Hand-over after my visit to the integrator who fits out the spare-parts store

They want a wheeled humanoid: a human-shaped upper body with a head, two seven-axis arms and five-fingered hands, on a pedestal with a driving base. It moves cartons and cases among the store's staff. They expect 40 a year. It is a premium product; looks and trust count before price, though not without limit.

**Size**
- 1,650 mm tall, to meet people at eye level.
- The base drives in between rack feet 480 mm apart. It may be 750 mm long, the platform of the goods lift.
- No more than 105 kg.
- Between shoulder and wrist, the arms may be 110 mm across. They work through gaps in the racks.

**Work**
- 10 kg in each hand at full stretch for 5 seconds, and 4 kg in each hand for as long as needed. The heavy cases have handles.
- Shelves from 800 to 1,700 mm, with cartons up to 300 mm deep held in front of the body.
- 1.2 m/s on old indoor concrete with hollows 10 mm deep.
- 5 hours on a charge, at an average draw of 290 W. Their chargers are 48 V.

**People**
- A push at shoulder height of a fifth of its weight should not lift a wheel.
- It must notice people, feet and floor edges.
- After an emergency stop the arms must stay where they are, and anyone caught must be able to move them away by hand.
- No cable in view.

The integrator sets the robot up for this one site and looks after it himself. He wants his vision software to run on board, and he wants to renew whatever wears with ordinary hand tools.

**Design reasoning**

**A narrow foot under a tall body**

A 1,650 mm figure puts the shoulders at about 1,356. A push there of a fifth of the weight needs the tipping line 0.2 × 1,356 = 271 mm from the centre of mass. Rack feet 480 apart allow 240 at most. The sideways push cannot be met by any base that fits, so I look for the best stance and make a backward tip recoverable.

Driving wheels in the middle, with castors at both ends, would turn neatly on the spot. But they would have to be sprung against the castors, and would carry and brake only part of the load. I put two braked wheels 190 behind the column's axis and two swivel castors in front, whose contact is never less than 255 ahead. With the centre of mass 4 behind that axis, the driven pair carries 259/445, or 58 %, of the empty weight. If braking ever unloads these wheels they lose their grip, so it cannot throw the robot forward.

I estimate 99.8 kg (979 N). A wheel then lifts at 979 × 259/1,356 = 187 N forward, 134 N backward and, with the castors turned inward, 113 N sideways. Two fixed castors 254 behind the axis hang 5 clear of the floor and catch a backward tip at 4.5 degrees. The 16.8 kg battery and two 5.2 kg steel blocks lie low.

Each drive wheel sits on a 100 mm swing arm. The chassis rests on the arm's rubber pad, over the axle. In a hollow the wheel can drop 12.7, where a light spring still presses the tyre down with about 30 N. At 1,000 degrees a second a 160 wheel gives 1.4 m/s. The rated 11 N m gives 137 N a wheel; gathering speed at 1 m/s² with 20 kg aboard takes 120 N in all.

**Reaching the low shelf**

The grip is 585 from the shoulder. Upright, at 800 high, it comes only 182 ahead of the column's axis. A 300 carton in front of the pelvis, whose face lies 88 ahead of that axis, needs 238. A lifting column with 250 of stroke would give 499, but it adds a guided stage and a moving cable loop. I choose a waist hinge at 950, which is one more drive of the arms' kind. A lean of 20 degrees brings the grip 383 ahead; 12 degrees brings it 291.

With 10 kg in each hand, level arms and 20 degrees of lean, I estimate 184 N m at the waist. The size 25 gear is rated at 87 and peaks at 229. The controller allows 184 for seconds only, and 87 for lasting work. At 184 the centre of mass moves 184/1,175 = 157 mm forward, still 101 inside the castors. The gear's own bearing locates the torso on the left. On the right a hollow trunnion floats in a 6805 bearing and lets the trunk cable through.

**Ten kilograms inside 110 mm**

At full stretch 10 kg asks 98 N × 0.585 = 57 N m of the shoulder, and the arm's weight adds about 11. The elbow, 333 from the grip, sees about 36, and the wrist, 93 from it, about 9.6. The peaks are 80, 50 and 11. With 4 kg the same joints see about 34, 16 and 4, under their ratings of 49, 31 and 5. The arm twist carries a little more than the elbow when the elbow is bent (38 of 50). The forearm twist carries the wrist's (9.6 of its rated 10).

Housed gears and brakes of these ratings are larger than the arm. I use component sets instead: a frameless motor, a long-cup strain wave gear with a crossed roller bearing, a flat brake and a round driver board in a turned housing. One layout in four sizes serves eleven joints. The brakes close by springs and hold 54 N m at the elbow, 130 at the shoulder and 208 at the waist. The price is gear cases and brakes made to order.

The elbow's axis lies 22 in front of the arm's centre line, so that the sleeves clear each other at 145 degrees.

Two wrist actuators in series would lengthen the hand's lever by about 40 mm. That adds 3.9 N m to 9.6 and passes the peak of 11. So one actuator sits in a gimbal at the wrist, and the other lies 84 higher in the forearm and rocks the gimbal through a crank and a parallel rod. Both axes meet in one point. Lying across the forearm, an actuator may be only 37 long, so these are made to order too. Two 7075 plates carry the gimbal. At the forearm twist's 25 N m peak each plate takes 500 N at the wrist, 57.5 N m at its root, and two dowels 22 apart hold that with 2.6 kN each.

Each digit has a self-locking linear servo. A 10 kg case hooked on four fingers puts 24.5 N on each; at 37 from the knuckle, against a lever of 7, the rod holds 130 N of its 150. Lifting gear is tested at 1.25 times its load, which makes 162 N, and a stiff handle may rest on three fingers only, so the lock must hold 162 × 4/3 = 216 N. I buy the servos with a lock rated at 220. A straight fingertip presses with less than 100 × 7/74 = 9.5 N, because its links curl it at the same time. Heavy goods are therefore hooked or carried on the palms, not pinched.

**Forty a year**

No moulding tool pays at this volume. Body and arm covers are nylon, powder-printed, filled and painted, with 2.5 walls on shells and sleeves. The two base tiers are large and simple, so they are vacuum-formed in ABS. Their walls lean 2.6 degrees to leave the tool, and each tier is formed whole and then parted. Chassis and deck are laser-cut steel. The column is sawn 120 square aluminium tube with two welded flanges. Arm brackets are milled from 7075, with both outer faces finished while the block is still solid. In each joint housing the stator and bearing seats are bored in one chucking.

**Cables, people and service**

Each of the eleven drives has a 9 mm bore. In the arms, two loose power wires and a thin CAN pair run from driver to driver through it, clipped with the joint at mid-range. They end in a terminal block and a plug, so the integrator renews them with keys and a screwdriver, once the covers and joints in the way are off.

A stop drops two relays in series. The brakes close, and the computer, which also runs the vision software, stays on. While the release button under the stop button is held, the brakes lift and the arms can be led away against their shorted motors. Two lidars scan 198 above the floor, four sensors watch for edges, and a rubber safety edge leads the castors.

The chassis is built first, then the column with its switches, then waist and torso. The arms follow outward, because each cable and sleeve must go on before the next joint closes. Head and covers come last. The base's front halves come off for the fuses, its back halves for the battery.

**Against the brief**

- Height: met, 1,650.
- Base: met as drawn, 435 wide and 658 long over the safety edge; open with the edge all round and outriggers folded, which have 22 a side to share.
- Mass: open; 99.8 kg on my estimate, to be weighed. Outriggers, edge, buttons and wrist actuators may add 5.2 between them.
- Arm: met below the shoulder, 99 at the elbow. The shoulder itself is 114 from front to back.
- Payload: met on torque on the palm, missed on the fingers, with lean limited to 20 degrees at 10 kg and 12 at 4 kg when the arms are level. This holds with the load over the middle of the palm. At the knuckles, about 110 from the wrist, 10 kg and the hand make 11.2 N m, just over the wrist's peak, so a heavy case hooked on the fingers must hang below a bent wrist until the wrist actuators peak above 14.9, and are rated above 39.2 N × 0.147 + 0.5 = 6.3 for a lasting 4 kg, both for a handle 37 further out on the fingers, if need be in a wider forearm. The shoulder then sees 98 N × 0.639 + 11 = 74 N m of its 80, to be tested with the heavier actuators. Heating over the 5 seconds is to be tested.
- Shelves and cartons: met on reach. With a 300 carton in front of the face, 243 ahead of the column's axis, the grip still reaches 1,888 high, 188 over the top shelf. Holding a carton between the palms is to be tested.
- Speed: met on the motors, 1.4 m/s. The controller keeps to 0.3 where the head's camera has not seen the floor, so how high a carton may be carried at 1.2 has to be worked out.
- Hollows: the wheel reaches 12.7 mm down, but an anti-tip castor may take over its load there, so its grip is to be tested.
- Running time: met. I shut down at 10 % to keep a reserve for the release, so five hours at 290 W take 1,450/0.9 = 1,611 Wh, or 2,014 when new from a pack that may age to 80 %. A 30 Ah pack, with 1,440 Wh, would last only 4.5 hours. I use 42 Ah, or 2,016 Wh, in denser cells, as the case has no room to grow.
- 48 V charging: provided, through a socket fused at 10 A; open until the integrator names his chargers' end voltage, current and plug, which must bridge the socket's pilot contact.
- Push: missed. A fifth is 196 N, against 187, 134 and 113. With both hands full and a lean of 20 degrees, 89 N forward is enough. Even fore and aft, this running gear would need a base 755 long. Castored outriggers must swing out where there is room, keep the tipping line 271 from the centre of mass, even leaning, and leave the drive wheels their load in hollows. What steadies it between rack feet has to be worked out.
- Noticing people and floor edges: provided, to be tested. Above 0.3 m/s, edges rely on the head's camera.
- Noticing feet: missed, but for touch in front, over the safety edge's 345 of the 435 width. At the corners, sides and back nothing feels below the lidars' 198, so reversing is limited to 0.3 m/s. The edge must run right round, outriggers included, and be slim enough to pass the rack feet. Near legs the controller lets the robot only creep, at 0.1 m/s, from which braking at 1 m/s² takes 5 mm. That this and the delay before it stay within the edge's give is to be tested.
- Holding after a stop, and release by hand: provided, to be tested. The release button is at the back, so someone caught in front may need a colleague: missed there, until both flanks of the pelvis have a stop and release button too, since a held carton would hide or press one in front. The release also opens the hands and lets waist and arms sink slowly; how load and arms are kept off the person caught must be settled before release of the design.
- Cables hidden: missed by a few millimetres of lead in the gaps at the wrist, which a soft sleeve must cover; that it doesn't catch in the gimbal at full bend is to be tested.
- Vision on board: provided, a 60 W Jetson AGX Orin; that the integrator's software runs on it, and that it stays cool in the closed chest, is to be tested before release.
- Renewal with hand tools: met for leads, wheels and castors; missed for pressed bushes, the fingers' pressed pins and glued pads, and the bonded insides of the joint drives. I supply these spares ready bushed, and as whole hands and drives.
- Price: not costed.

Some ranges depend on each other. The head nods less when turned, the wrist flexes less when tilted sideways, and the chest limits the arm's inward swing. The controller has to respect all three.

The model that follows shows none of these changes yet. Outriggers, a safe stand between rack feet, all-round edge, flank buttons, a way to keep load and arms off someone caught, wrist actuators, wrist sleeve and the computer's tests hold up its release.

design.py (build123d, millimetres) builds the pieces and their assembly, and ends with product, the parts list, where each made piece names the folder of its shop programs. Its other words: bodies: what moves as one, the first standing still; joins: how the copies of a body hold; joints: a tree, each at 0 in the pose drawn; stops: copies that meet at the end of a range; loops: pins that close a linkage; couples: gears, screws, belts and cables; rolls: how it runs on the floor; springs: their two ends; order: each copy with the way it comes from, and how far; show: about six seconds of the product at work; along: threaded on before the wire is fixed; yearly: how many are made in a year; spec: the ratings, loads, sizes and flows of such a product; drives: what moves each axis; tools: tool points with their payload; harnesses: wires and cables with their ends, holds and runs, cut to length. Part 1 of 5:

FILE: design.py
"""Spaceo wheeled humanoid: driving base, column, waist, two seven-axis arms with five-fingered hands, and a head."""

import math
from collections import defaultdict
from contextlib import contextmanager
from dataclasses import dataclass
from functools import cache, partial

from build123d import *


# Axes. The robot's left is +x. Along an arm, sizes count down from the shoulder's centre.
WAIST_Z = 950
SHOULDER_X, SHOULDER_Z = 167, 1356
ARM_SPREAD = 6.5
TWIST_Z, ELBOW_Z, TURN_Z, WRIST_Z = -139, -252, -367, -492
ELBOW_Y = -22  # set forward so that the sleeves clear each other at full bend
WRIST_BEND = 3
NOD_Z = 1465

WALL, SEAM = 2.5, 0.5
DRAFT = 2.6  # the base's walls lean so that they leave the forming tool
FORMED_WALL, SHEET_T = 3, 2
BASE_Y = -30  # the base reaches further forward, under the load
BASE_MIDDLE = [(0, BASE_Y)]
SKIRT = (435, 630, 45)  # width, depth, corner radius
SKIRT_Z = (55, 193)
SKIRT_OPENING = (364, 570, 30)
WINDOW_Z, BOND_LINE = (SKIRT_Z[1] + SEAM, 203), 0.1  # the upper tier's dark foot, through which the lidars look
BASE_COVER = (413, 606, 40)
BASE_TOP, BASE_EDGE = 295, 8
COLUMN_COVER = (240, 200, 35)
COLUMN_COVER_Z = (321, 700)
COLUMN_FLARE, COLUMN_EDGE = 18, 10
PELVIS_ROWS = [(690, 216, 176, 30), (880, 216, 176, 30), (886, 210, 170, 30), (894, 170, 136, 26), (907, 138, 104, 20)]  # z, width, depth, radius
BARREL_R, BARREL_X = 47, 59.5
HIP_R, HIP_X = 38, 84
HIP_RIM_END = 19  # over the waist axis: the cap's rim ends blunt beside the torso side
# Lofted bodies: z, half width, front, back, fullness (2 is an ellipse)
BELLY_ROWS = [(972, 84, -62, 62, 3.2), (1031, 84, -63, 63, 3), (1081, 91, -69, 69, 2.8), (1131, 108, -79, 79, 2.8), (1172, 124, -87, 87, 2.8)]
CHEST_ROWS = [(1172.5, 124, -87, 87, 2.8), (1190, 127, -88, 88, 2.8), (1300, 128, -88, 88, 2.8), (1410, 125, -88, 88, 2.8)]
COLLAR_ROWS = [(1378, 98, -42, 60, 2), (1392, 84, -40, 57, 2), (1407, 65, -39, 51, 2), (1421, 48, -38, 44, 2), (1440, 38, -38, 38, 2)]
HEAD_ROWS = [(1425, 13, -75, -57, 2), (1437, 28, -84, -24, 2.1), (1459, 44, -89, 25, 2.2), (1484, 59, -91, 58, 2.2), (1522, 72, -92, 84, 2.2), (1560, 75, -92, 93, 2.2),
             (1599, 70, -84, 88, 2.2), (1624, 58, -69, 75, 2.1), (1639, 41, -48, 54, 2), (1647, 23, -26, 32, 2), (1650, 5, -3, 9, 2)]
ROOF = [(4, 1405), (46, 1390), (76, 1374), (92, 1345)]  # y, z: the shoulders' top falls away to the back
ARCH = [(0, 1001), (90, 974)]  # x, z: the belly's edge over the waist barrel
BELLY_FLOOR_Z, NIP_GUARD = 1004, (29, 40)  # y and height over the waist axis
FACET = [(66, -81.5, 1170), (42, -85.5, 1220)]  # half width, y, z: the flat under the breastbone
EMBLEM_Z, EMBLEM_R = 1290, 24
VISOR_Z, VISOR_TILT, BAND_HEIGHT, BAND_RISE = 1547, 9, 30, 1.2
ARMPIT_X, ARMPIT_R = 122.5, 65
NECK_BALL_R, NECK_R = 36, 33
SLEEVE_D, SLEEVE_BORE = 72, 67
UPPER_SLEEVE_Z, LOWER_SLEEVE_Z = (-50, -129), (-139, -221)
CUFF_D, CUFF_X, CUFF_END = 78, 3, -349
FOREARM_COVER = [(69, -357), (60, -466)]  # diameter, z
SHOULDER_BACK, ELBOW_INSIDE = 57, -53

# Base frame
CHASSIS, CHASSIS_Z = (400, 610, 40), (115, 125)
DECK, DECK_Z = (356, 570, 40), (284, 292)
POST_D, POST_X, POST_Y = 25, 140, (-105, 118)
SKIRT_SCREWS = [(side * x, y) for x, y in ((190, -240), (190, -25), (190, 25), (126, 263)) for side in (1, -1)]
COVER_SCREWS = [(side * 160, y) for y in (-80, -20, 20, 220) for side in (1, -1)]
WHEEL_D, WHEEL_X = 160, (161, 197)
AXLE_Y, AXLE_Z = 190, WHEEL_D / 2
WHEEL_ARM_X, PIVOT_Y, SPRING_Y = (138, 154), AXLE_Y - 100, AXLE_Y + 48
WHEEL_ARM_HALF, WHEEL_DROOP, GUIDE_SLOT, GUIDE_L = 31, 7.3, (9, 3.5), 70  # the wheel can drop 13
SPRING_X, SPRING_SEAT_Z = sum(WHEEL_ARM_X) / 2, (65, 75)
SPRING_D, SPRING_WIRE, SPRING_FREE, SPRING_COILS = 16, 1.4, 74, 9
PIVOT_BLOCK_X, PIVOT_BLOCK_T, PIVOT_BOLT_Y = (128, 188), 17, 7  # a block on each side of the arm; the outer one stands ahead of the tyre
PIVOT_D, PIVOT_PRESS, PIVOT_JOURNAL, PIVOT_SEAT, PIVOT_FLANGE = 18, 0.04, 12, 14, 1
GEARMOTOR_PCD, GEARMOTOR_PILOT = 50, 36
CASTOR_AT, CASTOR_BOLTS, CASTOR_D, CASTOR_TRAIL = (150, -280), 22, 75, 25
TIP_CASTOR_AT, TIP_CASTOR_BOLTS, TIP_CASTOR_D, TIP_CASTOR_LIFT = (90, 254), (22, 13), 50, 5  # they run clear of the floor
TIP_BLOCK = (60, 40, 40)
BATTERY, BATTERY_Y = (230, 200, 150), 75
STRAP_Y, STRAP_BOLT_X, STRAP_PAD = 55, 135, 2
STOP_Y, STOP_BOLT = BATTERY[1] / 2 + SEAM, (20, 12)
COUNTERWEIGHT, COUNTERWEIGHT_AT, COUNTERWEIGHT_BOLT_Y = (70, 190, 50), (77, -70), 60
LIDARS, LIDAR_Z, LIDAR_BOLT_X = {"front": -287, "rear": 227}, 166, 47  # they scan 32 above their foot
CLIFF_SENSORS, CLIFF_Z, CLIFF_L = {"front": (58, -322), "rear": (144, 262)}, 100, 45
BUMPER_L, BUMPER_Y, BUMPER_Z, EDGE_LEAD_X = 345, (-353, -347), (27, 52), -30
STAY_X, STAY_T, STAY_BOLTS_Y = 76, 10, (-322, -292)
MOTOR_HOLE_Y, MOTOR_TIES, EDGE_HOLE = -66, {"left": (-62, -114), "right": (-62, -96)}, (-52, -245)
BASE_TIES = {"rear left cliff": ((122, 200), (122, 20), (122, -60)), "rear right cliff": ((-128, 200), (-136, 10), (-134, -55)),
             "rear lidar": ((-113, 200), (-122, 20), (-120, -50))}  # from back to front, beside the battery
POWER_BOARD, POWER_BOARD_AT, BOARD_SPACER = (200, 130), (65, -190), 10
WHEEL_DRIVER_AT = (-125, -225)

# Column, waist and torso frame
COLUMN_TUBE, COLUMN_WALL, COLUMN_Z = 120, 4, (302, 840)
FLANGE_T, FOOT_SIZE, FOOT_BOLT, WASHER_T = 10, 180, 77, 1.6
PANELS = {"Pelvis": (85, {"Stop button": 785, "Release button": 740}), "Column": (97, {"Main switch": 650, "Charging socket": 600})}  # behind which cover: y of the face, z of each unit
PANEL_WIDTH, PANEL_MARGIN, PANEL_FOOT, PANEL_WINDOW = 46, 25, 18, 42
HEAD_PLATE, HEAD_BOLTS = (180, 140, 12), (78, 45)
WAIST_PLATE_Z = (850, 862)
CHEEK_X, CHEEK_BOLTS_Y = (49.5, 59.5), (-32, 0, 32)
WAIST_FACE = 61.5
SIDE_X, SIDE_Y, SIDE_BOLTS_Y = (60, 70), 45, (-28, 0, 28)
SIDE_MIDDLE = sum(SIDE_X) / 2
TRUNNION_PCD, TRUNNION_D, TRUNNION_T = 38, 48, 3
CHEEK_SEAT = 36.99  # M7 for a 6805
DOWEL_D, DOWEL_L, DOWEL_TIGHT, DOWEL_FREE = 4, 16, 3.99, 4.02  # ISO 2338, pressed into the plate and free in what stands on it
DIAMOND_D, DIAMOND_LAND, DIAMOND_WAIST, DIAMOND_L = 3.98, 1, 3, 7  # head of the second pin of each pair: it takes up 0.08 of error in the holes' distance
DIAMOND_SHANK, DIAMOND_SHANK_L, DIAMOND_SEAT, DIAMOND_SEAT_L = 5, 6, 4.99, 6.5  # pressed flush into a blind seat, where the piece that it locates shuts it in
CHEEK_DOWEL_Y, SIDE_DOWEL_Y, MOUNT_DOWEL = 16, 14, (92, 24)
BEAM_Z = (1303, 1313)
A1_FACE, MOUNT_BOLTS = 121, [(x, y) for x in (82, 102) for y in (-24, 24)]
TRAY_T, TRAY_Z, TRAY_BOLTS_Z = 3, (1108, 1302), (1120, 1275)
CHEST_BOLT_Z, BELLY_BOLT_Z = 1190, 1150
COMPUTER_Z, COMPUTER_BOLTS = 1200, (43, 43)
TORSO_BOARD, TORSO_BOARD_Z = (96, 80), 1255
TORSO_PEGS = [(-28, 35.4), (28, 35.4), (0, -35.4), (23.8, -33.4), (32.2, -33.4)]  # of the Micro-Fit and Mini-Fit sockets
FAN_Z, SPEAKER_Z = 1262, 1205
NECK_T, HEAD_FRAME_T = 4, 3
STAND_TOP, STAND_BOLTS = 1372, [(x, y) for x in (-18, 18) for y in (-26, 3)]
SERVO_BODY, SERVO_HEIGHT, SERVO_HORN = (-12.5, 12.5, -34, 11), 35, 38
SERVO_BOLTS = [(x, y) for x in (-6, 6) for y in (-27, 4)]
BULKHEAD_Y, CAMERA_Z, FACE_BOLTS = -46, 1549, [(-8, 1515), (8, 1515)]

# Arm links
PILOT, RING_T, CABLE_BORE = 1.5, 8, 9
A2_FACE, A4_FACE = -38, 33
STRAP_T, CLIP_HEIGHT = 9, 2.6
REAR_PCD, REAR_OPENING = 54, 47
ELBOW_FOOT_Z, TUBE_PCD = -211, 55
SLEEVE_SEAT = SLEEVE_BORE - 0.4
SLEEVE_SCREWS = (30, 150)
SHOULDER_DOME, SHOULDER_DISC_SCREWS = 10, (60, 120)
SHOULDER_RIM_END = -18.5  # the discs' rims end blunt beside the straps
ELBOW_RIM_ENDS, ELBOW_RIM_RELIEF = (-115, -14), 6
ELBOW_DISC_SCREWS = [(ELBOW_Y - 22.5, ELBOW_Z), (ELBOW_Y + 22.5, ELBOW_Z)]
PLATE_X, PLATE_HALF, HUB_Y = (23, 27), 8.3, 21
HUB_Z, HUB_BOLT_Y, HUB_DOWEL_Y = TURN_Z - 10, 4.5, 11
HUB_BOLTS, HUB_DOWELS = [(-HUB_BOLT_Y, HUB_Z), (HUB_BOLT_Y, HUB_Z)], [(-HUB_DOWEL_Y, HUB_Z), (HUB_DOWEL_Y, HUB_Z)]
HUB_DOWEL_L, PLATE_CORNER_Y = 12, 12.5
A6_Z, CRANK_R = -408, 13
WRIST_PIVOTS = [(0, WRIST_Z), (0, A6_Z)]  # of gimbal and crank
WRIST_DRIVE_L, WRIST_OUT_PCD, WRIST_REAR_PCD, WRIST_PILOT = 37, 18, 22, 7
A6_FACE, A7_FACE = WRIST_DRIVE_L - PLATE_X[0], -28
GIMBAL_HALF, ROD_T, ROD_PIN, ROD_SLEEVE, ROD_BUSH = 17.5, 3, 6, 8, 10
JOURNAL_D, BUSH_D, RUNNING_PLAY = 6, 8, 0.04
BRIDGE_Z, BRIDGE_BOLTS = (A6_Z - 23, A6_Z - 43), [(0, A6_Z - 28), (0, A6_Z - 38)]

# Hand, from the middle of its top face; +x is the back of the left hand
HAND_DROP = 36
HAND_ROWS = [(-69, 15, -41, 41, 7), (-42, 15, -41, 41, 6), (-15, 15, -40, 40, 5), (0, 14, -31, 33, 4)]
HAND_SPLIT = -1
KNUCKLES = {"middle": (-9.5, -77), "ring": (9.5, -76), "index": (-28.5, -73), "little": (28.5, -72)}
FINGER, THUMB = (37, 37), (24, 25)  # lengths of the two phalanges
FINGER_W, FINGER_T = 17, 15
FINGER_REST, FINGER_CURL = (5, 11), 70
KNUCKLE_R, KNUCKLE_GAP = 8, 10.7
# Finger drive
LEVER_X, LEVER_ANGLE = 7, FINGER_CURL / 2
LINK_ANCHOR, LINK_EYE, LINK_PIN, LINK_T = (-4.8, 2), (3.8, 3.5), 1.5, 1.2
TONGUE_HALF, BOSS_HALF, CLEVIS_HALF = 2.5, 4, 4.3
FINGER_SERVO_Z, PIN_SEAT = (11, 57), 1.95
SERVO_SECTION, SERVO_SWING, TAIL_Z, TAIL_PIN_L = (11, 12, 2.5), 1.5, 60, 18  # it rocks on its tail pin; the swing is that of its nose
PIVOT_BORE, LINK_BORE = 2.03, 1.55  # cut after sintering, for 0.03 to 0.04 of play
PAD_T, PAD_W, PAD_ENDS = 1.5, 12, (9, 4)  # a fingertip's pad begins so far from its joint and from its end
PALM_PAD, PALM_PAD_AT, PALM_X = (32, 26, 4), (9, -35), -15.2
THUMB_AXIS, THUMB_KNUCKLE, THUMB_SLANT, THUMB_SWING = (-10, -31), (61.5, -56.5), 50, 20
THUMB_SERVO_Z, THUMB_HUB, THUMB_SQUARE = (-42, -24), 7.5, 4.5
HAND_BOLTS, HAND_CAP_Z = (7, 12), -8
HOOD_Y, HOOD_WALL, HOOD_FOOT, HOOD_SCREW = (20.5, 31), 1.5, 7, (9, 3.6)
PALM_SCREWS, PALM_SEAT = [(y, -57) for y in (-19, 0, 19)], 4.5
HAND_BOARD, HAND_BOARD_Z = (66, 20), -33
SERVO_SOCKETS = (-28, -19, -10, 10, 19, 28)

# Rubber pads on the wheel arms and on the gripping faces: width, length, corner radius, thickness
PADS = {"Bump pad": (16, 32, 2, CHASSIS_Z[0] - AXLE_Z - WHEEL_ARM_HALF), "Palm pad": (*PALM_PAD, PAD_T),
        "Long pad": (PAD_W, FINGER[1] - sum(PAD_ENDS), 5, PAD_T), "Short pad": (PAD_W, THUMB[1] - sum(PAD_ENDS), 5, PAD_T)}


@dataclass(frozen=True)
class Drive:
    """One size of joint drive. Its z runs from the output face back to the driver board"""

    size: int
    case_d: float
    rear_d: float
    spigot: float
    case_pcd: float
    case_bolt: int
    out_d: float
    out_pcd: float
    out_bolt: int
    race: float  # where the crossed roller bearing ends
    neck: float
    gear: float
    stator_d: float
    stator_bore: float
    stator_l: float
    watts: int
    rated: float
    peak: float
    ratio: int = 100

    @property
    def gear_end(self):
        return self.neck + self.gear

    @property
    def collar_z(self):
        """The rotor shaft's shoulder for the wave generator."""
        return self.gear_end - 0.5

    @property
    def pitch_d(self):
        """A strain wave gear's size is its pitch diameter in tenths of an inch."""
        return round(2.54 * self.size, 1)

    @property
    def stack(self):
        """Where the magnets begin and end."""
        return self.gear_end + 4, self.gear_end + self.stator_l

    @property
    def seal_plate_d(self):
        return self.stator_d - 3.5

    @property
    def wall_z(self):
        return self.gear_end + self.stator_l + 3

    @property
    def brake_z(self):
        return self.wall_z + 6

    @property
    def board_z(self):
        return self.brake_z + 15

    @property
    def rear(self):
        return LARGE if self.size >= 20 else SMALL


@dataclass(frozen=True)
class Rear:
    """Brake and driver board, which two sizes of drive share"""

    name: str
    brake_d: float
    brake_pcd: float
    brake_torque: float
    board_d: float
    board_pcd: float
    lead_r: float


SMALL, LARGE = Rear("Small", 37, 32, 0.45, 46, 41, 15.25), Rear("Large", 50, 44, 1.3, 62, 56, 22)
D14 = Drive(14, 60, 60, 44, 52, 3, 32, 24, 3, 10, 18, 13, 38, 25, 12, 70, 10, 25)
D17 = Drive(17, 60, 60, 44, 52, 3, 32, 25, 4, 10, 10, 23, 45, 26, 16, 120, 31, 50, ratio=120)
D20 = Drive(20, 70, 63, 54, 62, 3, 42, 32, 4, 10, 10, 26, 55, 32, 18, 200, 49, 80)
D25 = Drive(25, 88, 76, 68, 78, 4, 54, 40, 6, 12, 12, 31, 69, 38, 22, 400, 87, 229, ratio=160)
SHAFT_D, SHAFT_SEAT, SHAFT_BORE, SHAFT_FLAT = 15.01, 17, 12.4, 0.5  # m5 in a 6802
BEARING_SEAT = 24.02  # G7 for a 6802: only its inner ring is pressed
TUBE_D, TUBE_SEAT, TUBE_PRESS = 11.4, 10.6, 0.03
CUP_FLOOR, WAVE_WASHER_Z, FRONT_BEARING_Z, BEARING_W = 10.5, 14.3, 15, 5
NOSE_SEAL, COLLAR_SEAL, SEAL_W = (15, 21), (18, 24), 3  # shaft and seat of the two lip seals that keep the grease in the gear
BRAKE_L, SHIELD_T, BRAKE_HUB = 9, 0.5, 18.5
CODE_DISC_RISE, MAGNET_RISE, CODE_TRACK_R = 9.5, 11.5, 10.7  # over the brake's seat
MAGNET_D, MAGNET_T, HALL_R = 17, 2, 8.2  # the Hall chip lies inside the magnet's rim, outside which the radial field passes through zero
BOARD_T = 1.6
MOTOR_WAY, BRAKE_WAY = 148, 26  # angles at which the leads come up through the board
INLET, OUTLET = (-2, 10.5), (2.5, -15.2)  # bus socket and bus terminal on a driver board

# Sockets of bought units: plug, mouth, way out, way along the pins
PLUGS = {"JST PH 2": (5.8, 4.5, 4.5), "JST PH 4": (9.8, 4.5, 4.5), "JST EH 4": (12, 3.8, 4.5), "Micro-Fit 2x2": (6.9, 6.9, 6), "Micro-Fit 2x6": (18.9, 6.9, 6),
         "Mini-Fit 2x2": (9.6, 9.6, 9), "XT60": (15.5, 8.2, 8), "USB-C": (8.3, 2.5, 6.5)}  # width, height, depth
SOCKETS = {
    "Battery": {role: (plug, (x, -BATTERY[1] / 2, z), (0, -1, 0), (1, 0, 0)) for role, plug, x, z in (("load", "XT60", 85, 110), ("gauge", "JST PH 2", 102, 50))},
    "Lidar": {"bus": ("JST PH 4", (-28, 0, 8), (-1, 0, 0), (0, 1, 0))},
    "Wheel driver": {"supply": ("Mini-Fit 2x2", (-38, -25, 16), (-1, 0, 0), (0, 1, 0)),
                     **{hand: ("Micro-Fit 2x6", (x, -45, 16), (0, -1, 0), (1, 0, 0)) for hand, x in (("left", -20), ("right", 20))}},
    "Computer": {"supply": ("Micro-Fit 2x2", (0, 55, 35), (0, 1, 0), (1, 0, 0)), "camera": ("USB-C", (0, -55, 55), (0, -1, 0), (1, 0, 0)), "arms": ("JST PH 4", (-16, 55, 52), (0, 1, 0), (1, 0, 0)),
                 **{hand: ("JST PH 2", (x, 55, 35), (0, 1, 0), (1, 0, 0)) for hand, x in (("left", 35), ("right", -35))}},
    "Neck servo": {role: ("JST EH 4", (side * SERVO_BODY[1], -20, 15), (side, 0, 0), (0, 1, 0)) for role, side in (("in", -1), ("out", 1))},
    "Camera": {"USB": ("USB-C", (0, 0, 0), (0, 1, 0), (1, 0, 0))},
    "Wrist actuator": {"back": ("JST PH 4", (0, 0, WRIST_DRIVE_L), (0, 0, 1), (0, 1, 0)),
                       **{role: ("JST PH 4", (side * 15, 0, 24), (side, 0, 0), (0, 1, 0)) for role, side in (("in", 1), ("out", -1))}},
}

# ISO metric threads: pitch, clearance hole, head diameter and key size of the ISO 4762 screw
METRIC = {2: (0.4, 2.4, 3.8, 1.5), 3: (0.5, 3.4, 5.5, 2.5), 4: (0.7, 4.5, 7, 3), 5: (0.8, 5.5, 8.5, 4), 6: (1, 6.6, 10, 5), 8: (1.25, 9, 13, 6), 10: (1.5, 11, 16, 8)}
CLEAR = {size: row[1] for size, row in METRIC.items()}
BEARINGS = {"6802": (15, 17.9, 24, 5), "6805": (25, 28.8, 37, 7)}  # bore, inner ring, outside, width


# ---------------------------------------------------------------- Features
# Across X a sketch has the coordinates (y, z), across Y (x, z), across Z (x, y).

CUT, KEEP = Mode.SUBTRACT, Mode.INTERSECT
X, Y, Z = Vector(1, 0, 0), Vector(0, 1, 0), Vector(0, 0, 1)
CENTRE = [(0, 0)]


def across(axis, level):
    return {"X": Plane.YZ.offset(level), "Y": Plane.XZ.offset(-level), "Z": Plane.XY.offset(level)}[axis]


def along(axis):
    return {"X": X, "Y": Y, "Z": Z}[axis]


def polar(radius, angle, centre=(0, 0)):
    return centre[0] + radius * math.cos(math.radians(angle)), centre[1] + radius * math.sin(math.radians(angle))


def bolt_circle(pcd, count, start=0, centre=(0, 0)):
    return [polar(pcd / 2, start + 360 * i / count, centre) for i in range(count)]


def corners(u, v, centre=(0, 0)):
    return [(centre[0] + a * u, centre[1] + b * v) for a, b in ((1, 1), (-1, 1), (-1, -1), (1, -1))]


def pair(u, *levels):
    return [(side * u, v) for v in levels for side in (1, -1)]


def rounded(width, height, radius, at=CENTRE):
    with BuildSketch() as sketch:
        with Locations(*at):
            RectangleRounded(width, height, radius)
    return sketch.sketch


def outline(*points):
    """A polygon; a third number rounds that corner."""
    with BuildSketch() as sketch:
        Polygon(*[p[:2] for p in points], align=None)
        for u, v, radius in (p for p in points if len(p) == 3):
            fillet(sketch.vertices().sort_by_distance((u, v, 0))[0], radius)
    return sketch.sketch


def hull(*circles):
    """The taut outline round circles (u, v, radius), taken anticlockwise."""
    normals = [math.degrees(math.atan2(b[1] - a[1], b[0] - a[0]) - math.acos((a[2] - b[2]) / math.dist(a[:2], b[:2]))) for a, b in zip(circles, circles[1:] + circles[:1])]
    with BuildSketch() as sketch:
        with BuildLine():
            for i, (a, b) in enumerate(zip(circles, circles[1:] + circles[:1])):
                if a[2]:
                    CenterArc(a[:2], a[2], normals[i - 1], (normals[i] - normals[i - 1]) % 360)
                Line(polar(a[2], normals[i], a), polar(b[2], normals[i], b))
        make_face()
    return sketch.sketch


def strip(thickness, *path):
    """The edge of bent sheet along a centre line with square turns; the inside radius is one thickness."""
    points = [Vector(p) for p in path]
    ways = [(b - a).normalized() for a, b in zip(points, points[1:])]
    sides = []
    for side in (1, -1):
        shifts = [Z.cross(way) * side * thickness / 2 for way in ways]
        bends = [(*tuple(p + shifts[i] + shifts[i + 1])[:2], thickness * (1 if ways[i].cross(ways[i + 1]).Z * side > 0 else 2)) for i, p in enumerate(points[1:-1])]
        sides.append([tuple(points[0] + shifts[0])[:2], *bends, tuple(points[-1] + shifts[-1])[:2]])
    return outline(*sides[1], *sides[0][::-1])


def prism(axis, sketch, start, end, mode=Mode.ADD, on=Location()):
    extrude(on * (across(axis, start) * sketch), abs(end - start), dir=(Rot(*on.orientation) * Pos(along(axis) * math.copysign(1, end - start))).position, mode=mode)


def drum(axis, diameter, start, end, at=CENTRE, mode=Mode.ADD, on=Location()):
    with BuildSketch() as sketch:
        with Locations(*at):
            Circle(diameter / 2)
    prism(axis, sketch.sketch, start, end, mode, on)


def bore(axis, diameter, start, end, at=CENTRE, on=Location()):
    drum(axis, diameter, start, end, at, CUT, on)


def block(x0, x1, y0, y1, z0, z1, mode=Mode.ADD):
    with Locations(((x0 + x1) / 2, (y0 + y1) / 2, (z0 + z1) / 2)):
        Box(abs(x1 - x0), abs(y1 - y0), abs(z1 - z0), mode=mode)


def turned(*points, mode=Mode.ADD, on=Location()):
    """Revolves a section of (diameter, z) about Z; a third number chamfers that corner."""
    with BuildSketch(Plane.XZ) as sketch:
        Polygon(*[(p[0] / 2, p[1]) for p in points], align=None)
        for diameter, z, size in (p for p in points if len(p) == 3):
            chamfer(sketch.vertices().sort_by_distance((diameter / 2, z, 0))[0], size)
    revolve(on * sketch.sketch, Axis.Z.located(on), mode=mode)


def ring(inside, outside, start, end):
    turned((inside, start), (outside, start), (outside, end), (inside, end))


def seats(axis, level, sense, at):
    """Planes on a face, each looking out of it."""
    return [Plane(across(axis, level).from_local_coords(p), z_dir=along(axis) * sense) for p in at]


def radial_seats(diameter, z, angles):
    return [Plane((*polar(diameter / 2, angle), z), z_dir=(*polar(1, angle), 0)) for angle in angles]


def countersink(size, depth, planes):
    """Holes for ISO 10642 screws."""
    head = 2.24 * size
    for plane in planes:
        turned((0, 0), (0, -depth), (CLEAR[size], -depth), (CLEAR[size], (CLEAR[size] - head) / 2), (head, 0), mode=CUT, on=plane.location)


def lead_in(axis, diameter, level, sense, at=CENTRE):
    for plane in seats(axis, level, sense, at):
        turned((0, 0), (0, -0.4), (diameter, -0.4), (diameter + 0.8, 0), mode=CUT, on=plane.location)


def sockets(unit):
    for plug, mouth, out, row in SOCKETS[unit].values():
        width, height, depth = PLUGS[plug]
        with Locations(Plane(mouth, x_dir=row, z_dir=out)):
            Box(width + 0.3, height + 0.3, 2 * depth + 0.2, mode=CUT)
            if height > 8:  # web between the contacts
                Box(0.8, height + 0.4, depth + 0.2, align=(Align.CENTER, Align.CENTER, Align.MAX))


def handed(part, side):
    """The right-hand piece is the mirror image of the left."""
    if side > 0:
        return part
    with BuildPart() as other:
        mirror(part, Plane.YZ)
    return other.part


def oval(z, half, front, back, power):
    """A full ellipse through 32 points, starting at the back."""
    points = []
    for i in range(32):
        u, v = polar(1, 90 + 360 * i / 32)
        reach = (abs(u) ** power + abs(v) ** power) ** (-1 / power)
        points.append(Vector(half * u * reach, (front + back) / 2 + (back - front) / 2 * v * reach, z))
    return Face(Wire([Edge.make_spline(points, periodic=True, parameters=list(range(33)))]))


def even(rows, count):
    """Rows at even steps, on curves that pass through the given ones without overshooting them."""
    steps = [math.dist(a[:2], b[:2]) for a, b in zip(rows, rows[1:])]
    rates = [[(v - u) / h for u, v in zip(a, b)] for a, b, h in zip(rows, rows[1:], steps)]
    slopes = [rates[0], *([2 * p * q / (p + q) if p * q > 0 else 0 for p, q in zip(a, b)] for a, b in zip(rates, rates[1:])), rates[-1]]
    out = []
    for i in range(count):
        s, k = i * sum(steps) / (count - 1), 0
        while k < len(steps) - 1 and s > steps[k]:
            s, k = s - steps[k], k + 1
        t, h = s / steps[k], steps[k]
        out.append([(1 + 2 * t) * (1 - t) ** 2 * a + t * (1 - t) ** 2 * h * p + t * t * (3 - 2 * t) * b + t * t * (t - 1) * h * q for a, b, p, q in zip(rows[k], rows[k + 1], slopes[k], slopes[k + 1])])
    return out


def inset(rows, wall):
    """The rows of the surface that lies one wall further in."""
    out = []
    for row, below, above in zip(rows, rows[:1] + rows, rows[1:] + rows[-1:]):
        slopes = [sign * (above[i] - below[i]) / (above[0] - below[0]) for i, sign in ((1, 1), (2, -1), (3, 1))]
        rise = wall * slopes[0] / math.hypot(1, slopes[0])
        half, front, back = (wall * math.hypot(1, s) - s * rise for s in slopes)
        out.append((row[0] + rise, row[1] - half, row[2] + front, row[3] - back, row[4]))
    return out


def lofted(rows, wall=0, past=(2, 2), mode=Mode.ADD):
    """A smooth body through rows. With a wall, the room inside it, which runs so far past the lower and the upper end."""
    if wall:
        first, *middle, last = inset(rows, wall)
        rows = [(first[0] - past[0], *first[1:]), *middle, (last[0] + past[1], *last[1:])]
    loft([oval(*row) for row in even(rows, 2 * len(rows) + 2)], mode=mode)


# ---------------------------------------------------------------- Standard parts


def key_socket(size, top, depth):
    with BuildSketch() as sketch:
        RegularPolygon(size / 2, 6, major_radius=False)
    prism("Z", sketch.sketch, top, top - depth, CUT)


def make_screw(standard, size, length):
    with BuildPart() as part:
        tip = [(0, -length), (size, -length, min(0.12 * size, 0.6))]
        if standard == "ISO4762":
            head, key = METRIC[size][2:]
            turned(*tip, (size, 0), (head, 0), (head, size, size / 10), (0, size))
            key_socket(key, size, 0.55 * size)
        elif standard == "ISO10642":
            turned(*tip, (size, -0.62 * size), (2.24 * size, 0), (0, 0))
            key_socket(0.65 * size, 0, 0.44 * size)
        else:
            height = (0.55 if standard == "ISO7380" else 0.83) * size
            turned(*tip, (size, 0), (1.9 * size, 0), (1.9 * size, height, 0.4 * size), (0, height))
            key_socket(0.65 * size, height, 0.35 * size)
    return part.part


def make_shoulder_screw(shoulder, length, size, thread, head, height):
    with BuildPart() as part:
        turned((0, -length - thread), (size, -length - thread, 0.3), (size, -length), (shoulder, -length), (shoulder, 0), (head, 0), (head, height, 0.3), (0, height))
        key_socket(METRIC[size][3] * 0.8, height, 0.7 * height)
    return part.part


def make_rod_screw():
    with BuildPart() as part:
        turned((0, -5), (4, -5, 0.4), (4, 0), (10, 0), (10, 1.5, 0.3), (0, 1.5))
        key_socket(2, 1.5, 2)
    return part.part


def make_ring(inside, outside, start, end):
    """Bushes, washers, inserts and ring magnets."""
    with BuildPart() as part:
        ring(inside, outside, start, end)
    return part.part


def make_bearing_ring(number, outer):
    """The balls are drawn as a rib on the outer ring, which runs in the inner ring's track"""
    inside, middle, outside, width = BEARINGS[number]
    with BuildPart() as part:
        if outer:
            ring(middle + 0.1, outside, 0, width)
            ring(middle - 0.8, outside, (width - 1) / 2, (width + 1) / 2)
        else:
            low, high = (width - 1.1) / 2, (width + 1.1) / 2
            turned((inside, 0), (middle, 0), (middle, low), (middle - 0.9, low), (middle - 0.9, high), (middle, high), (middle, width), (inside, width))
    return part.part


def make_dowel(diameter, length):
    with BuildPart() as part:
        turned((0, 0), (diameter, 0, diameter / 10), (diameter, length, diameter / 10), (0, length))
    return part.part


def make_diamond_pin():
    """A round shank, and a head that bears on two lands toward +x and -x only."""
    radius, land, waist = DIAMOND_D / 2, DIAMOND_LAND / 2, DIAMOND_WAIST / 2
    reach = math.sqrt(radius**2 - land**2)
    flank = [(reach, -land), (DOWEL_D, -land), (DOWEL_D, land), (reach, land), (0, waist)]
    with BuildPart() as part:
        turned((0, 0), (DIAMOND_D, 0), (DIAMOND_D, DIAMOND_L, 0.4), (0, DIAMOND_L))
        prism("Z", outline(*flank, *[(-x, -y) for x, y in flank]), 0, DIAMOND_L, KEEP)
        turned((0, -DIAMOND_SHANK_L), (DIAMOND_SHANK, -DIAMOND_SHANK_L, 0.3), (DIAMOND_SHANK, 0), (0, 0))
    return part.part


def make_o_ring(inside, cord):
    with BuildPart() as part:
        Torus((inside + cord) / 2, cord / 2)
    return part.part


def make_spacer(size, length):
    """Hexagon spacer with a stud below and a thread above."""
    with BuildPart() as part:
        with BuildSketch():
            RegularPolygon(METRIC[size][2] / 2, 6, major_radius=False)
        extrude(amount=length)
        drum("Z", size, 0, -size - 2)
        bore("Z", size, length, length - 2 * size - 1)
    return part.part


def make_cable_clip():
    with BuildPart() as part:
        block(-3, 3, -3.6, 3.6, 0, 4.9)
        bore("X", 3.4, -3, 3, [(0, CLIP_HEIGHT)])
        block(-3, 3, -0.5, 0.5, CLIP_HEIGHT, 5, CUT)
    return part.part


def make_grommet():
    seat, lip = CABLE_BORE + 1, CABLE_BORE + 2
    with BuildPart() as part:
        turned((3, -0.8), (lip, -0.8, 0.45), (lip, 0), (seat, 0), (seat, BOARD_T), (lip, BOARD_T), (lip, BOARD_T + 0.8, 0.3), (3, BOARD_T + 0.8, 0.5))
    return part.part


def make_tie_mount():
    with BuildPart() as part:
        block(-6, 6, -6, 6, 0, 1)
        block(-4, 4, -2, 2, 1, 4)
        block(-2, 2, -2, 2, 1, 2.8, CUT)
    return part.part


# ---------------------------------------------------------------- Joint drive


# Housed stock gears and brakes of these ratings are larger than the arms. Each gear is therefore a long-cup component set of its standard
# diameter and length, behind a thin-section crossed roller bearing, in a case made to order; the brakes are flat ones made to order. All are drawn as envelopes


def case_bolts(drive, centre=(0, 0)):
    return bolt_circle(drive.case_pcd, 8, 22.5, centre)


def out_bolts(drive, dowel=0, centre=(0, 0)):
    return bolt_circle(drive.out_pcd, 6, dowel + 30, centre)


def board_bolts(rear):
    return bolt_circle(rear.board_pcd, 3, 90)


def brake_bolts(rear):
    return bolt_circle(rear.brake_pcd, 2, 90)


def make_housing(drive):
    """Stator seat in front, bearing wall in the middle, brake pocket and board rim behind."""
    front, back, pocket = drive.gear_end, drive.board_z, drive.rear.brake_d + 0.4
    shoulder = drive.stack[1] - 0.5
    step_z = front + 15 if drive.rear_d < drive.case_d else back - 12
    step = [(drive.case_d, step_z), (drive.rear_d, step_z)] if drive.rear_d != drive.case_d else []
    with BuildPart() as part:
        turned((drive.stator_d, front, 0.5), (drive.case_d, front, 0.3), *step, (drive.rear_d, back, 0.3), (pocket, back, 0.3), (pocket, drive.brake_z), (21, drive.brake_z),
               (21, drive.wall_z + 5), (BEARING_SEAT, drive.wall_z + 5), (BEARING_SEAT, drive.wall_z, 0.3), (drive.stator_d - 2, drive.wall_z), (drive.stator_d - 2, shoulder), (drive.stator_d, shoulder))
        bore("Z", drive.case_bolt, front, front + 12, case_bolts(drive))
        bore("Z", 4.5, drive.wall_z, drive.brake_z, [polar(drive.rear.lead_r, MOTOR_WAY)])
        bore("Z", 2, drive.wall_z, drive.brake_z, brake_bolts(drive.rear))
        bore("Z", 2, back, back - 7, board_bolts(drive.rear))
        if drive.rear is SMALL:
            bore("Z", 3, back, back - 9, bolt_circle(REAR_PCD, 6, 30))
    return part.part


def make_rotor_shaft(drive):
    """Hollow; the flats drive the wave generator and the brake disc. The lip seals run on its nose and on its collar."""
    nose, shoulder, collar, end = CUP_FLOOR + 0.5, FRONT_BEARING_Z + BEARING_W, drive.collar_z, drive.brake_z + 11
    with BuildPart() as part:
        turned((SHAFT_BORE, nose), (SHAFT_D, nose, 0.3), (SHAFT_D, shoulder), (SHAFT_SEAT, shoulder, 0.3), (SHAFT_SEAT, collar), (COLLAR_SEAL[0], collar, 0.2),
               (COLLAR_SEAL[0], drive.stack[0]), (SHAFT_SEAT, drive.stack[0]), (SHAFT_SEAT, drive.wall_z, 0.3), (SHAFT_D, drive.wall_z), (SHAFT_D, end, 0.3), (SHAFT_BORE, end))
        block(SHAFT_SEAT / 2 - SHAFT_FLAT, 10, -5, 5, shoulder, collar, CUT)
        block(SHAFT_D / 2 - SHAFT_FLAT, 10, -5, 5, drive.brake_z + 4, end, CUT)
    return part.part


def make_seal_plate(drive):
    """Shuts the gear off from the motor; its boss holds a lip seal inside the winding head."""
    rim, seat = drive.seal_plate_d - 0.04, COLLAR_SEAL[1]
    with BuildPart() as part:
        turned((seat, 0), (rim, 0), (rim, 1.5), (seat + 2, 1.5), (seat + 2, SEAL_W + 0.5), (seat, SEAL_W + 0.5, 0.3))
    return part.part


def make_lip_seal(shaft, seat):
    """Drawn as it sits; its lip looks along +Z."""
    with BuildPart() as part:
        turned((shaft + 1, 0), (seat, 0), (seat, SEAL_W), (seat - 2, SEAL_W), (seat - 2, 1), (shaft + 2.4, 1), (shaft + 1.4, SEAL_W - 0.4), (shaft, SEAL_W - 0.4), (shaft, SEAL_W - 1))
    return part.part


def make_dust_shield(rear):
    """Parts the brake from the code disc, whose hub flings dust back from the gap at the bore. Silicone shuts the notches round the leads."""
    with BuildPart() as part:
        ring(BRAKE_HUB + 0.6, rear.brake_d, 0, SHIELD_T)
        bore("Z", CLEAR[2], 0, SHIELD_T, brake_bolts(rear))
        for radius, angle in ((2.5, MOTOR_WAY), (2, BRAKE_WAY)):
            prism("Z", hull(*[(*polar(r, angle), radius) for r in (rear.lead_r, rear.brake_d)]), 0, SHIELD_T, CUT)
    return part.part


def make_cable_tube(drive):
    """Pressed into the output up to a shoulder. It keeps the wires off the rotor shaft, and carries the output's magnet on a second shoulder."""
    magnet = drive.brake_z + MAGNET_RISE
    with BuildPart() as part:
        turned((CABLE_BORE, 0, 0.3), (TUBE_SEAT, 0, 0.3), (TUBE_SEAT, CUP_FLOOR), (TUBE_D, CUP_FLOOR), (TUBE_D, magnet), (TUBE_SEAT, magnet), (TUBE_SEAT, magnet + 1.5, 0.3),
               (CABLE_BORE, magnet + 1.5, 0.3))
    return part.part


def make_gear_case(drive):
    """The neck is the crossed roller bearing's outer ring, with the output's lip seal; an aluminium tube round the cup joins it to the circular spline."""
    end, seat, inside, wall = drive.gear_end, drive.stator_d - 0.04, drive.out_d + 0.1, drive.race + 1
    with BuildPart() as part:
        turned((inside, 2), (drive.spigot - 0.04, 2, 0.3), (drive.spigot - 0.04, drive.neck), (drive.case_d, drive.neck), (drive.case_d, end), (seat, end), (seat, end + 1.2),
               (drive.stator_d - 1.5, end + 1.2), (drive.stator_d - 1.5, end + 2.6), (seat, end + 2.6), (seat, end + 3.5), (drive.seal_plate_d, end + 3.5, 0.3), (drive.seal_plate_d, end),
               (drive.pitch_d + 0.1, end), (drive.pitch_d + 0.1, wall, 1.2), (inside, wall))
        bore("Z", CLEAR[drive.case_bolt], drive.neck, end, case_bolts(drive))
    return part.part


def make_gear_output(drive):
    """Output flange with its dowel, the flexspline cup, and inside the cup a hub for the rotor's front bearing and seal."""
    tube, floor, hub, rim = TUBE_SEAT - TUBE_PRESS, drive.race + 1.5, FRONT_BEARING_Z + BEARING_W, drive.gear_end - 0.3
    with BuildPart() as part:
        turned((tube, 0), (drive.out_d - 0.04, 0, 0.3), (drive.out_d - 0.04, floor), (drive.pitch_d, floor, 1), (drive.pitch_d, rim), (drive.pitch_d - 1.2, rim),
               (drive.pitch_d - 1.2, floor + 0.6, 0.7), (28, floor + 0.6), (28, hub), (BEARING_SEAT, hub, 0.3), (BEARING_SEAT, WAVE_WASHER_Z), (NOSE_SEAL[1], WAVE_WASHER_Z, 0.3),
               (NOSE_SEAL[1], CUP_FLOOR), (tube, CUP_FLOOR))
        bore("Z", drive.out_bolt, 0, 9, out_bolts(drive))
        drum("Z", 2.5, 0, -2.5, [(drive.out_pcd / 2, 0)])
    return part.part


def make_wave_generator(drive):
    faces = drive.collar_z - 6, drive.collar_z
    with BuildPart() as part:
        ring(SHAFT_SEAT + 0.02, drive.pitch_d - 1.4, *faces)
        block(SHAFT_SEAT / 2 - SHAFT_FLAT + 0.02, 10, -4, 4, *faces)
    return part.part


def make_stator(drive):
    """Laminations between two potted winding heads."""
    front, back, heads, seat = drive.stack[0] - 2, drive.stack[1] + 2, drive.stator_d - 4.5, drive.stator_d - 0.04
    with BuildPart() as part:
        ring(drive.stator_bore + 2, heads, front, back)
        ring(drive.stator_bore, seat, front + 2.5, back - 2.5)
    return part.part


def make_brake(rear):
    """Coil, springs and pressure plates, with a notch for the motor's leads."""
    with BuildPart() as part:
        ring(BRAKE_HUB + 0.5, rear.brake_d, 0, BRAKE_L)
        bore("Z", rear.brake_pcd - 5, 5.9, 7.6)
        bore("Z", CLEAR[2], 0, BRAKE_L, brake_bolts(rear))
        prism("Z", hull(*[(*polar(r, MOTOR_WAY), 2.5) for r in (rear.lead_r, rear.brake_d)]), 0, BRAKE_L, CUT)
    return part.part


def make_brake_disc(rear):
    with BuildPart() as part:
        ring(SHAFT_D + 0.02, BRAKE_HUB, 4, CODE_DISC_RISE)
        ring(18, rear.brake_pcd - 5.5, 6, 7.5)
        block(SHAFT_D / 2 - SHAFT_FLAT + 0.02, 8, -3, 3, 4, CODE_DISC_RISE)
    return part.part


def make_code_disc():
    """A reflective disc, read by light, so the output's magnet in its bore doesn't disturb it. Its hub is aluminium and draws no flux from the magnet."""
    with BuildPart() as part:
        ring(SHAFT_D + 0.04, BRAKE_HUB, 0, 1.5)
        ring(17, 25, 0.4, 1.8)
        ring(MAGNET_D + 1, 26, 1.8, 2.8)
    return part.part


def make_driver_board(rear):
    with BuildPart() as part:
        ring(CABLE_BORE + 1, rear.board_d, 0, BOARD_T)
        bore("Z", 2.2, 0, BOARD_T, board_bolts(rear))
        for diameter, angle in ((4.2 if rear is LARGE else 3.6, MOTOR_WAY), (2.6, BRAKE_WAY)):
            bore("Z", diameter, 0, BOARD_T, [polar(rear.lead_r + 1.2, angle)])
        bore("Z", 1.7, 0, BOARD_T, [(INLET[0] + 3.2, INLET[1] + side * 1.25) for side in (1, -1)])  # pegs of the Nano-Fit socket
    return part.part


def output_seat(drive, axis, face, sense, floor, top, dowel, centre=(0, 0)):
    """What a link needs to sit on a drive's output: pilot, dowel hole, cable bore, bolt holes and a well for their heads."""
    rim, floor, top = face - sense * PILOT, face + sense * floor, face + sense * top
    bore(axis, drive.out_d, rim, face, [centre])
    lead_in(axis, drive.out_d, rim, -sense, [centre])
    bore(axis, CABLE_BORE + 4, face, floor, [centre])
    bore(axis, 2.6, face, floor, [polar(drive.out_pcd / 2, dowel, centre)])
    bore(axis, CLEAR[drive.out_bolt], face, floor, out_bolts(drive, dowel, centre))
    if top != floor:
        bore(axis, drive.out_pcd + METRIC[drive.out_bolt][2] + 1.5, floor, top, [centre])


def case_seat(drive, axis, face, sense, centre):
    """What a link needs to hold a drive by its gear case: spigot bore and counterbored bolt holes."""
    outer, inner = face - sense * 2, face - sense * drive.neck
    bore(axis, drive.spigot, outer, inner, [centre])
    bore(axis, CLEAR[drive.case_bolt], outer, inner, case_bolts(drive, centre))
    bore(axis, 2 * drive.case_bolt, outer, outer - sense * (drive.case_bolt + 0.5), case_bolts(drive, centre))


def rear_seat(level, start):
    """What a link needs to hold a drive by the back of its housing."""
    bore("Z", REAR_OPENING, level, level + RING_T)
    bore("Z", CLEAR[3], level, level + RING_T, bolt_circle(REAR_PCD, 6, start))
    bore("Z", D17.rear_d + 0.04, level, level - PILOT)


# ---------------------------------------------------------------- Base frame and running gear

CASTOR_HOLES = [hole for centre in pair(*CASTOR_AT) for hole in corners(CASTOR_BOLTS, CASTOR_BOLTS, centre)]
TIP_CASTOR_HOLES = [hole for centre in pair(*TIP_CASTOR_AT) for hole in corners(*TIP_CASTOR_BOLTS, centre)]
PIVOT_BOLTS = [hole for x in PIVOT_BLOCK_X for hole in pair(x, PIVOT_Y - PIVOT_BOLT_Y, PIVOT_Y + PIVOT_BOLT_Y)]
LIDAR_BOLTS, STAY_BOLTS, BUMPER_BOLTS = pair(LIDAR_BOLT_X, *LIDARS.values()), pair(STAY_X, *STAY_BOLTS_Y), pair(STAY_X, sum(BUMPER_Z) / 2)
POSTS = pair(POST_X, *POST_Y)
CLIFF_HOLES = [hole for at in CLIFF_SENSORS.values() for hole in pair(*at)]
COUNTERWEIGHT_BOLTS = corners(COUNTERWEIGHT_AT[0], COUNTERWEIGHT_BOLT_Y, (0, COUNTERWEIGHT_AT[1]))
STOP_BOLTS = corners(STOP_BOLT[0], STOP_Y + STOP_BOLT[1], (0, BATTERY_Y))
FOOT_BOLTS = corners(FOOT_BOLT, FOOT_BOLT) + bolt_circle(2 * FOOT_BOLT, 4)

WHEEL_DRIVER_BOLTS = [(WHEEL_DRIVER_AT[0] + side * 44, WHEEL_DRIVER_AT[1]) for side in (1, -1)]
AXLE = (AXLE_Y, AXLE_Z)
TIP_CASTOR_TOP, TIP_CASTOR_AXLE = CHASSIS_Z[0] - TIP_BLOCK[2], TIP_CASTOR_LIFT + TIP_CASTOR_D / 2


def board_corners(size, centre=(0, 0)):
    return corners(size[0] / 2 - 5, size[1] / 2 - 5, centre)


def make_chassis():
    with BuildPart() as part:
        prism("Z", rounded(*CHASSIS, BASE_MIDDLE), *CHASSIS_Z)
        prism("Z", rounded(86, 200, 10, pair(CHASSIS[0] / 2, AXLE_Y + 15)), *CHASSIS_Z, CUT)  # wheel arches
        prism("Z", rounded(76, 40, 12, [(0, MOTOR_HOLE_Y)]), *CHASSIS_Z, CUT)  # motor cables
        bore("Z", 16, *CHASSIS_Z, [EDGE_HOLE])
        bore("Z", 12.5, *CHASSIS_Z, CLIFF_HOLES)
        countersink(10, CHASSIS_Z[1] - CHASSIS_Z[0], seats("Z", CHASSIS_Z[0], -1, POSTS))
        bore("Z", CLEAR[6], *CHASSIS_Z, PIVOT_BOLTS)
        bore("Z", CLEAR[5], *CHASSIS_Z, STAY_BOLTS)
        bore("Z", 8, *CHASSIS_Z, COUNTERWEIGHT_BOLTS)
        bore("Z", 6, *CHASSIS_Z, CASTOR_HOLES + TIP_CASTOR_HOLES + pair(SPRING_X, SPRING_Y))
        bore("Z", 5, *CHASSIS_Z, SKIRT_SCREWS + pair(STRAP_BOLT_X, STRAP_Y))
        bore("Z", 4, *CHASSIS_Z, LIDAR_BOLTS + WHEEL_DRIVER_BOLTS + STOP_BOLTS)
        bore("Z", 3, *CHASSIS_Z, board_corners(POWER_BOARD, POWER_BOARD_AT) + [POWER_BOARD_AT])
    return part.part


def make_deck():
    with BuildPart() as part:
        prism("Z", rounded(*DECK, BASE_MIDDLE), *DECK_Z)
        prism("Z", rounded(104, 104, 15), *DECK_Z, CUT)
        bore("Z", CLEAR[10], *DECK_Z, POSTS)
        countersink(10, 8, seats("Z", DECK_Z[1], 1, POSTS))
        bore("Z", 8, *DECK_Z, FOOT_BOLTS)
        bore("Z", 5, *DECK_Z, COVER_SCREWS)
        bore("Z", 14, *DECK_Z, STOP_BOLTS[:2] + LIDAR_BOLTS)  # for the driver
    return part.part


def make_post():
    length = DECK_Z[0] - CHASSIS_Z[1]
    with BuildPart() as part:
        turned((0, 0), (POST_D, 0, 0.5), (POST_D, length, 0.5), (0, length))
        bore("Z", 10, 0, 24)
        bore("Z", 10, length, length - 24)
    return part.part


def make_counterweight():
    """Two hang under the chassis. With the battery, they keep the drive wheels down when loaded arms reach forward."""
    height = COUNTERWEIGHT[2]
    with BuildPart() as part:
        Box(*COUNTERWEIGHT)
        bore("Z", CLEAR[8], -height / 2, height / 2, [(0, side * COUNTERWEIGHT_BOLT_Y) for side in (1, -1)])
    return part.part


def make_wheel_arm():
    """Swings on its two pivot blocks. The chassis rests on its pad; over a hollow, the spring presses its tail down."""
    half, (low, high), (width, run) = (WHEEL_ARM_X[1] - WHEEL_ARM_X[0]) / 2, SPRING_SEAT_Z, GUIDE_SLOT
    front, back, bottom, top, tail = AXLE_Y - 22, AXLE_Y + 22, AXLE_Z - WHEEL_ARM_HALF, AXLE_Z + WHEEL_ARM_HALF, SPRING_Y + 15
    with BuildPart() as part:
        prism("X", outline((PIVOT_Y - 17, AXLE_Z - 15, 12), (front, bottom, 20), (back, bottom, 10), (back + 12, low, 7), (tail, low, 2), (tail, high, 2), (back + 11, high, 7),
                           (back + 2, top, 8), (front, top, 20), (PIVOT_Y - 17, AXLE_Z + 15, 12)), -half, half)
        bore("X", GEARMOTOR_PILOT, -half, half, [AXLE])
        bore("X", CLEAR[5], -half, half, bolt_circle(GEARMOTOR_PCD, 4, 45, AXLE))
        bore("X", PIVOT_D, -half, half, [(PIVOT_Y, AXLE_Z)])
        prism("Z", hull((0, SPRING_Y, width / 2), (0, SPRING_Y + run, width / 2)), low, high, CUT)
    return part.part


def make_pad(width, length, radius, thickness):
    """Cut from rubber sheet."""
    with BuildPart() as part:
        prism("Z", rounded(width, length, radius), 0, thickness)
    return part.part


def make_pivot_block():
    half = PIVOT_BLOCK_T / 2
    with BuildPart() as part:
        prism("X", hull((0, AXLE_Z, 14), (14, CHASSIS_Z[0], 0), (-14, CHASSIS_Z[0], 0)), -half, half)
        bore("X", PIVOT_SEAT, -half, half, [(0, AXLE_Z)])
        bore("Z", 6, CHASSIS_Z[0], CHASSIS_Z[0] - 15, [(0, side * PIVOT_BOLT_Y) for side in (1, -1)])
    return part.part


def make_pivot_axle():
    """Pressed into the wheel arm up to its collar; its z is the robot's x. Its two journals take the tyre's overhang as a couple."""
    inner, outer = PIVOT_BLOCK_X
    half, journal, body, collar = PIVOT_BLOCK_T / 2, PIVOT_JOURNAL - RUNNING_PLAY, PIVOT_D + PIVOT_PRESS, WHEEL_ARM_X[1]
    low, high = inner + half + PIVOT_FLANGE + 0.1, outer - half - PIVOT_FLANGE - 0.1
    with BuildPart() as part:
        turned((0, inner - half), (journal, inner - half, 1), (journal, low), (body, low, 0.5), (body, collar), (PIVOT_D + 4, collar, 0.3), (PIVOT_D + 4, high, 0.5), (journal, high),
               (journal, outer + half, 1), (0, outer + half))
    return part.part


def make_pivot_bush():
    seat = PIVOT_SEAT + 0.03
    with BuildPart() as part:
        turned((PIVOT_JOURNAL, -16), (seat, -16, 0.3), (seat, 0), (20, 0), (20, PIVOT_FLANGE), (PIVOT_JOURNAL, PIVOT_FLANGE))
    return part.part


def make_wheel_spring():
    """Drawn as the tube that its coils fill"""
    with BuildPart() as part:
        ring(SPRING_D - 2 * SPRING_WIRE, SPRING_D, 0, CHASSIS_Z[0] - SPRING_SEAT_Z[1])
    return part.part


def make_gearmotor():
    """The brake's release lever, reached under the skirt from behind, lets a dead robot be pushed. It is drawn at rest"""
    with BuildPart() as part:
        prism("Z", hull((0, -24, 8), (0, -78, 5)), -98, -94)
        turned((0, -126), (56, -126, 2), (56, -48), (60, -48), (60, 0, 1), (GEARMOTOR_PILOT - 0.04, 0), (GEARMOTOR_PILOT - 0.04, 6, 0.5), (17.1, 6), (17.1, -20), (0, -20))
        bore("Z", 5, 0, -12, bolt_circle(GEARMOTOR_PCD, 4, 45))
    return part.part


def make_gearmotor_shaft():
    """14 shaft with its DIN 6885 key and its DIN 332-2 end thread."""
    hub, end = (x - WHEEL_ARM_X[0] for x in (WHEEL_X[0], WHEEL_X[1] - 8.2))
    with BuildPart() as part:
        turned((0, -20), (17, -20), (17, hub), (13.98, hub), (13.98, end, 0.5), (0, end))
        block(4, 9, -2.5, 2.5, hub + 3, end - 3)
        bore("Z", 5, end, end - 12.5)
    return part.part


def make_wheel():
    width = WHEEL_X[1] - WHEEL_X[0]
    with BuildPart() as part:
        turned((14, 0), (36, 0), (40, 12), (124, 12), (128, 0), (WHEEL_D, 0, 4), (WHEEL_D, width, 4), (128, width), (124, 22), (40, 22), (36, width - 8), (14, width - 8))
        block(0, 9.3, -2.51, 2.51, 0, width, CUT)
    return part.part


def make_castor_plate():
    top = CHASSIS_Z[0]
    with BuildPart() as part:
        prism("Z", rounded(60, 60, 6), top, top - 4)
        drum("Z", 46, top - 4, top - 12)
        bore("Z", 12.1, top - 2, top - 12)
        bore("Z", CLEAR[6], top, top - 4, corners(CASTOR_BOLTS, CASTOR_BOLTS))
    return part.part


def make_castor_fork():
    top, axle = CHASSIS_Z[0] - 12, (CASTOR_TRAIL, CASTOR_D / 2)
    with BuildPart() as part:
        prism("X", hull((*axle, 10), (18, top - 4, 0), (-15, top - 4, 0)), -16, 16)
        block(-13, 13, -40, 60, 0, top - 8, CUT)
        drum("Z", 48, top, top - 5)
        drum("Z", 12, top, top + 9)
        drum("X", 8, -16.5, 16.5, [axle])
    return part.part


def make_castor_wheel(diameter, half):
    with BuildPart() as part:
        turned((8.1, -half), (diameter, -half, 3), (diameter, half, 3), (8.1, half))
    return part.part
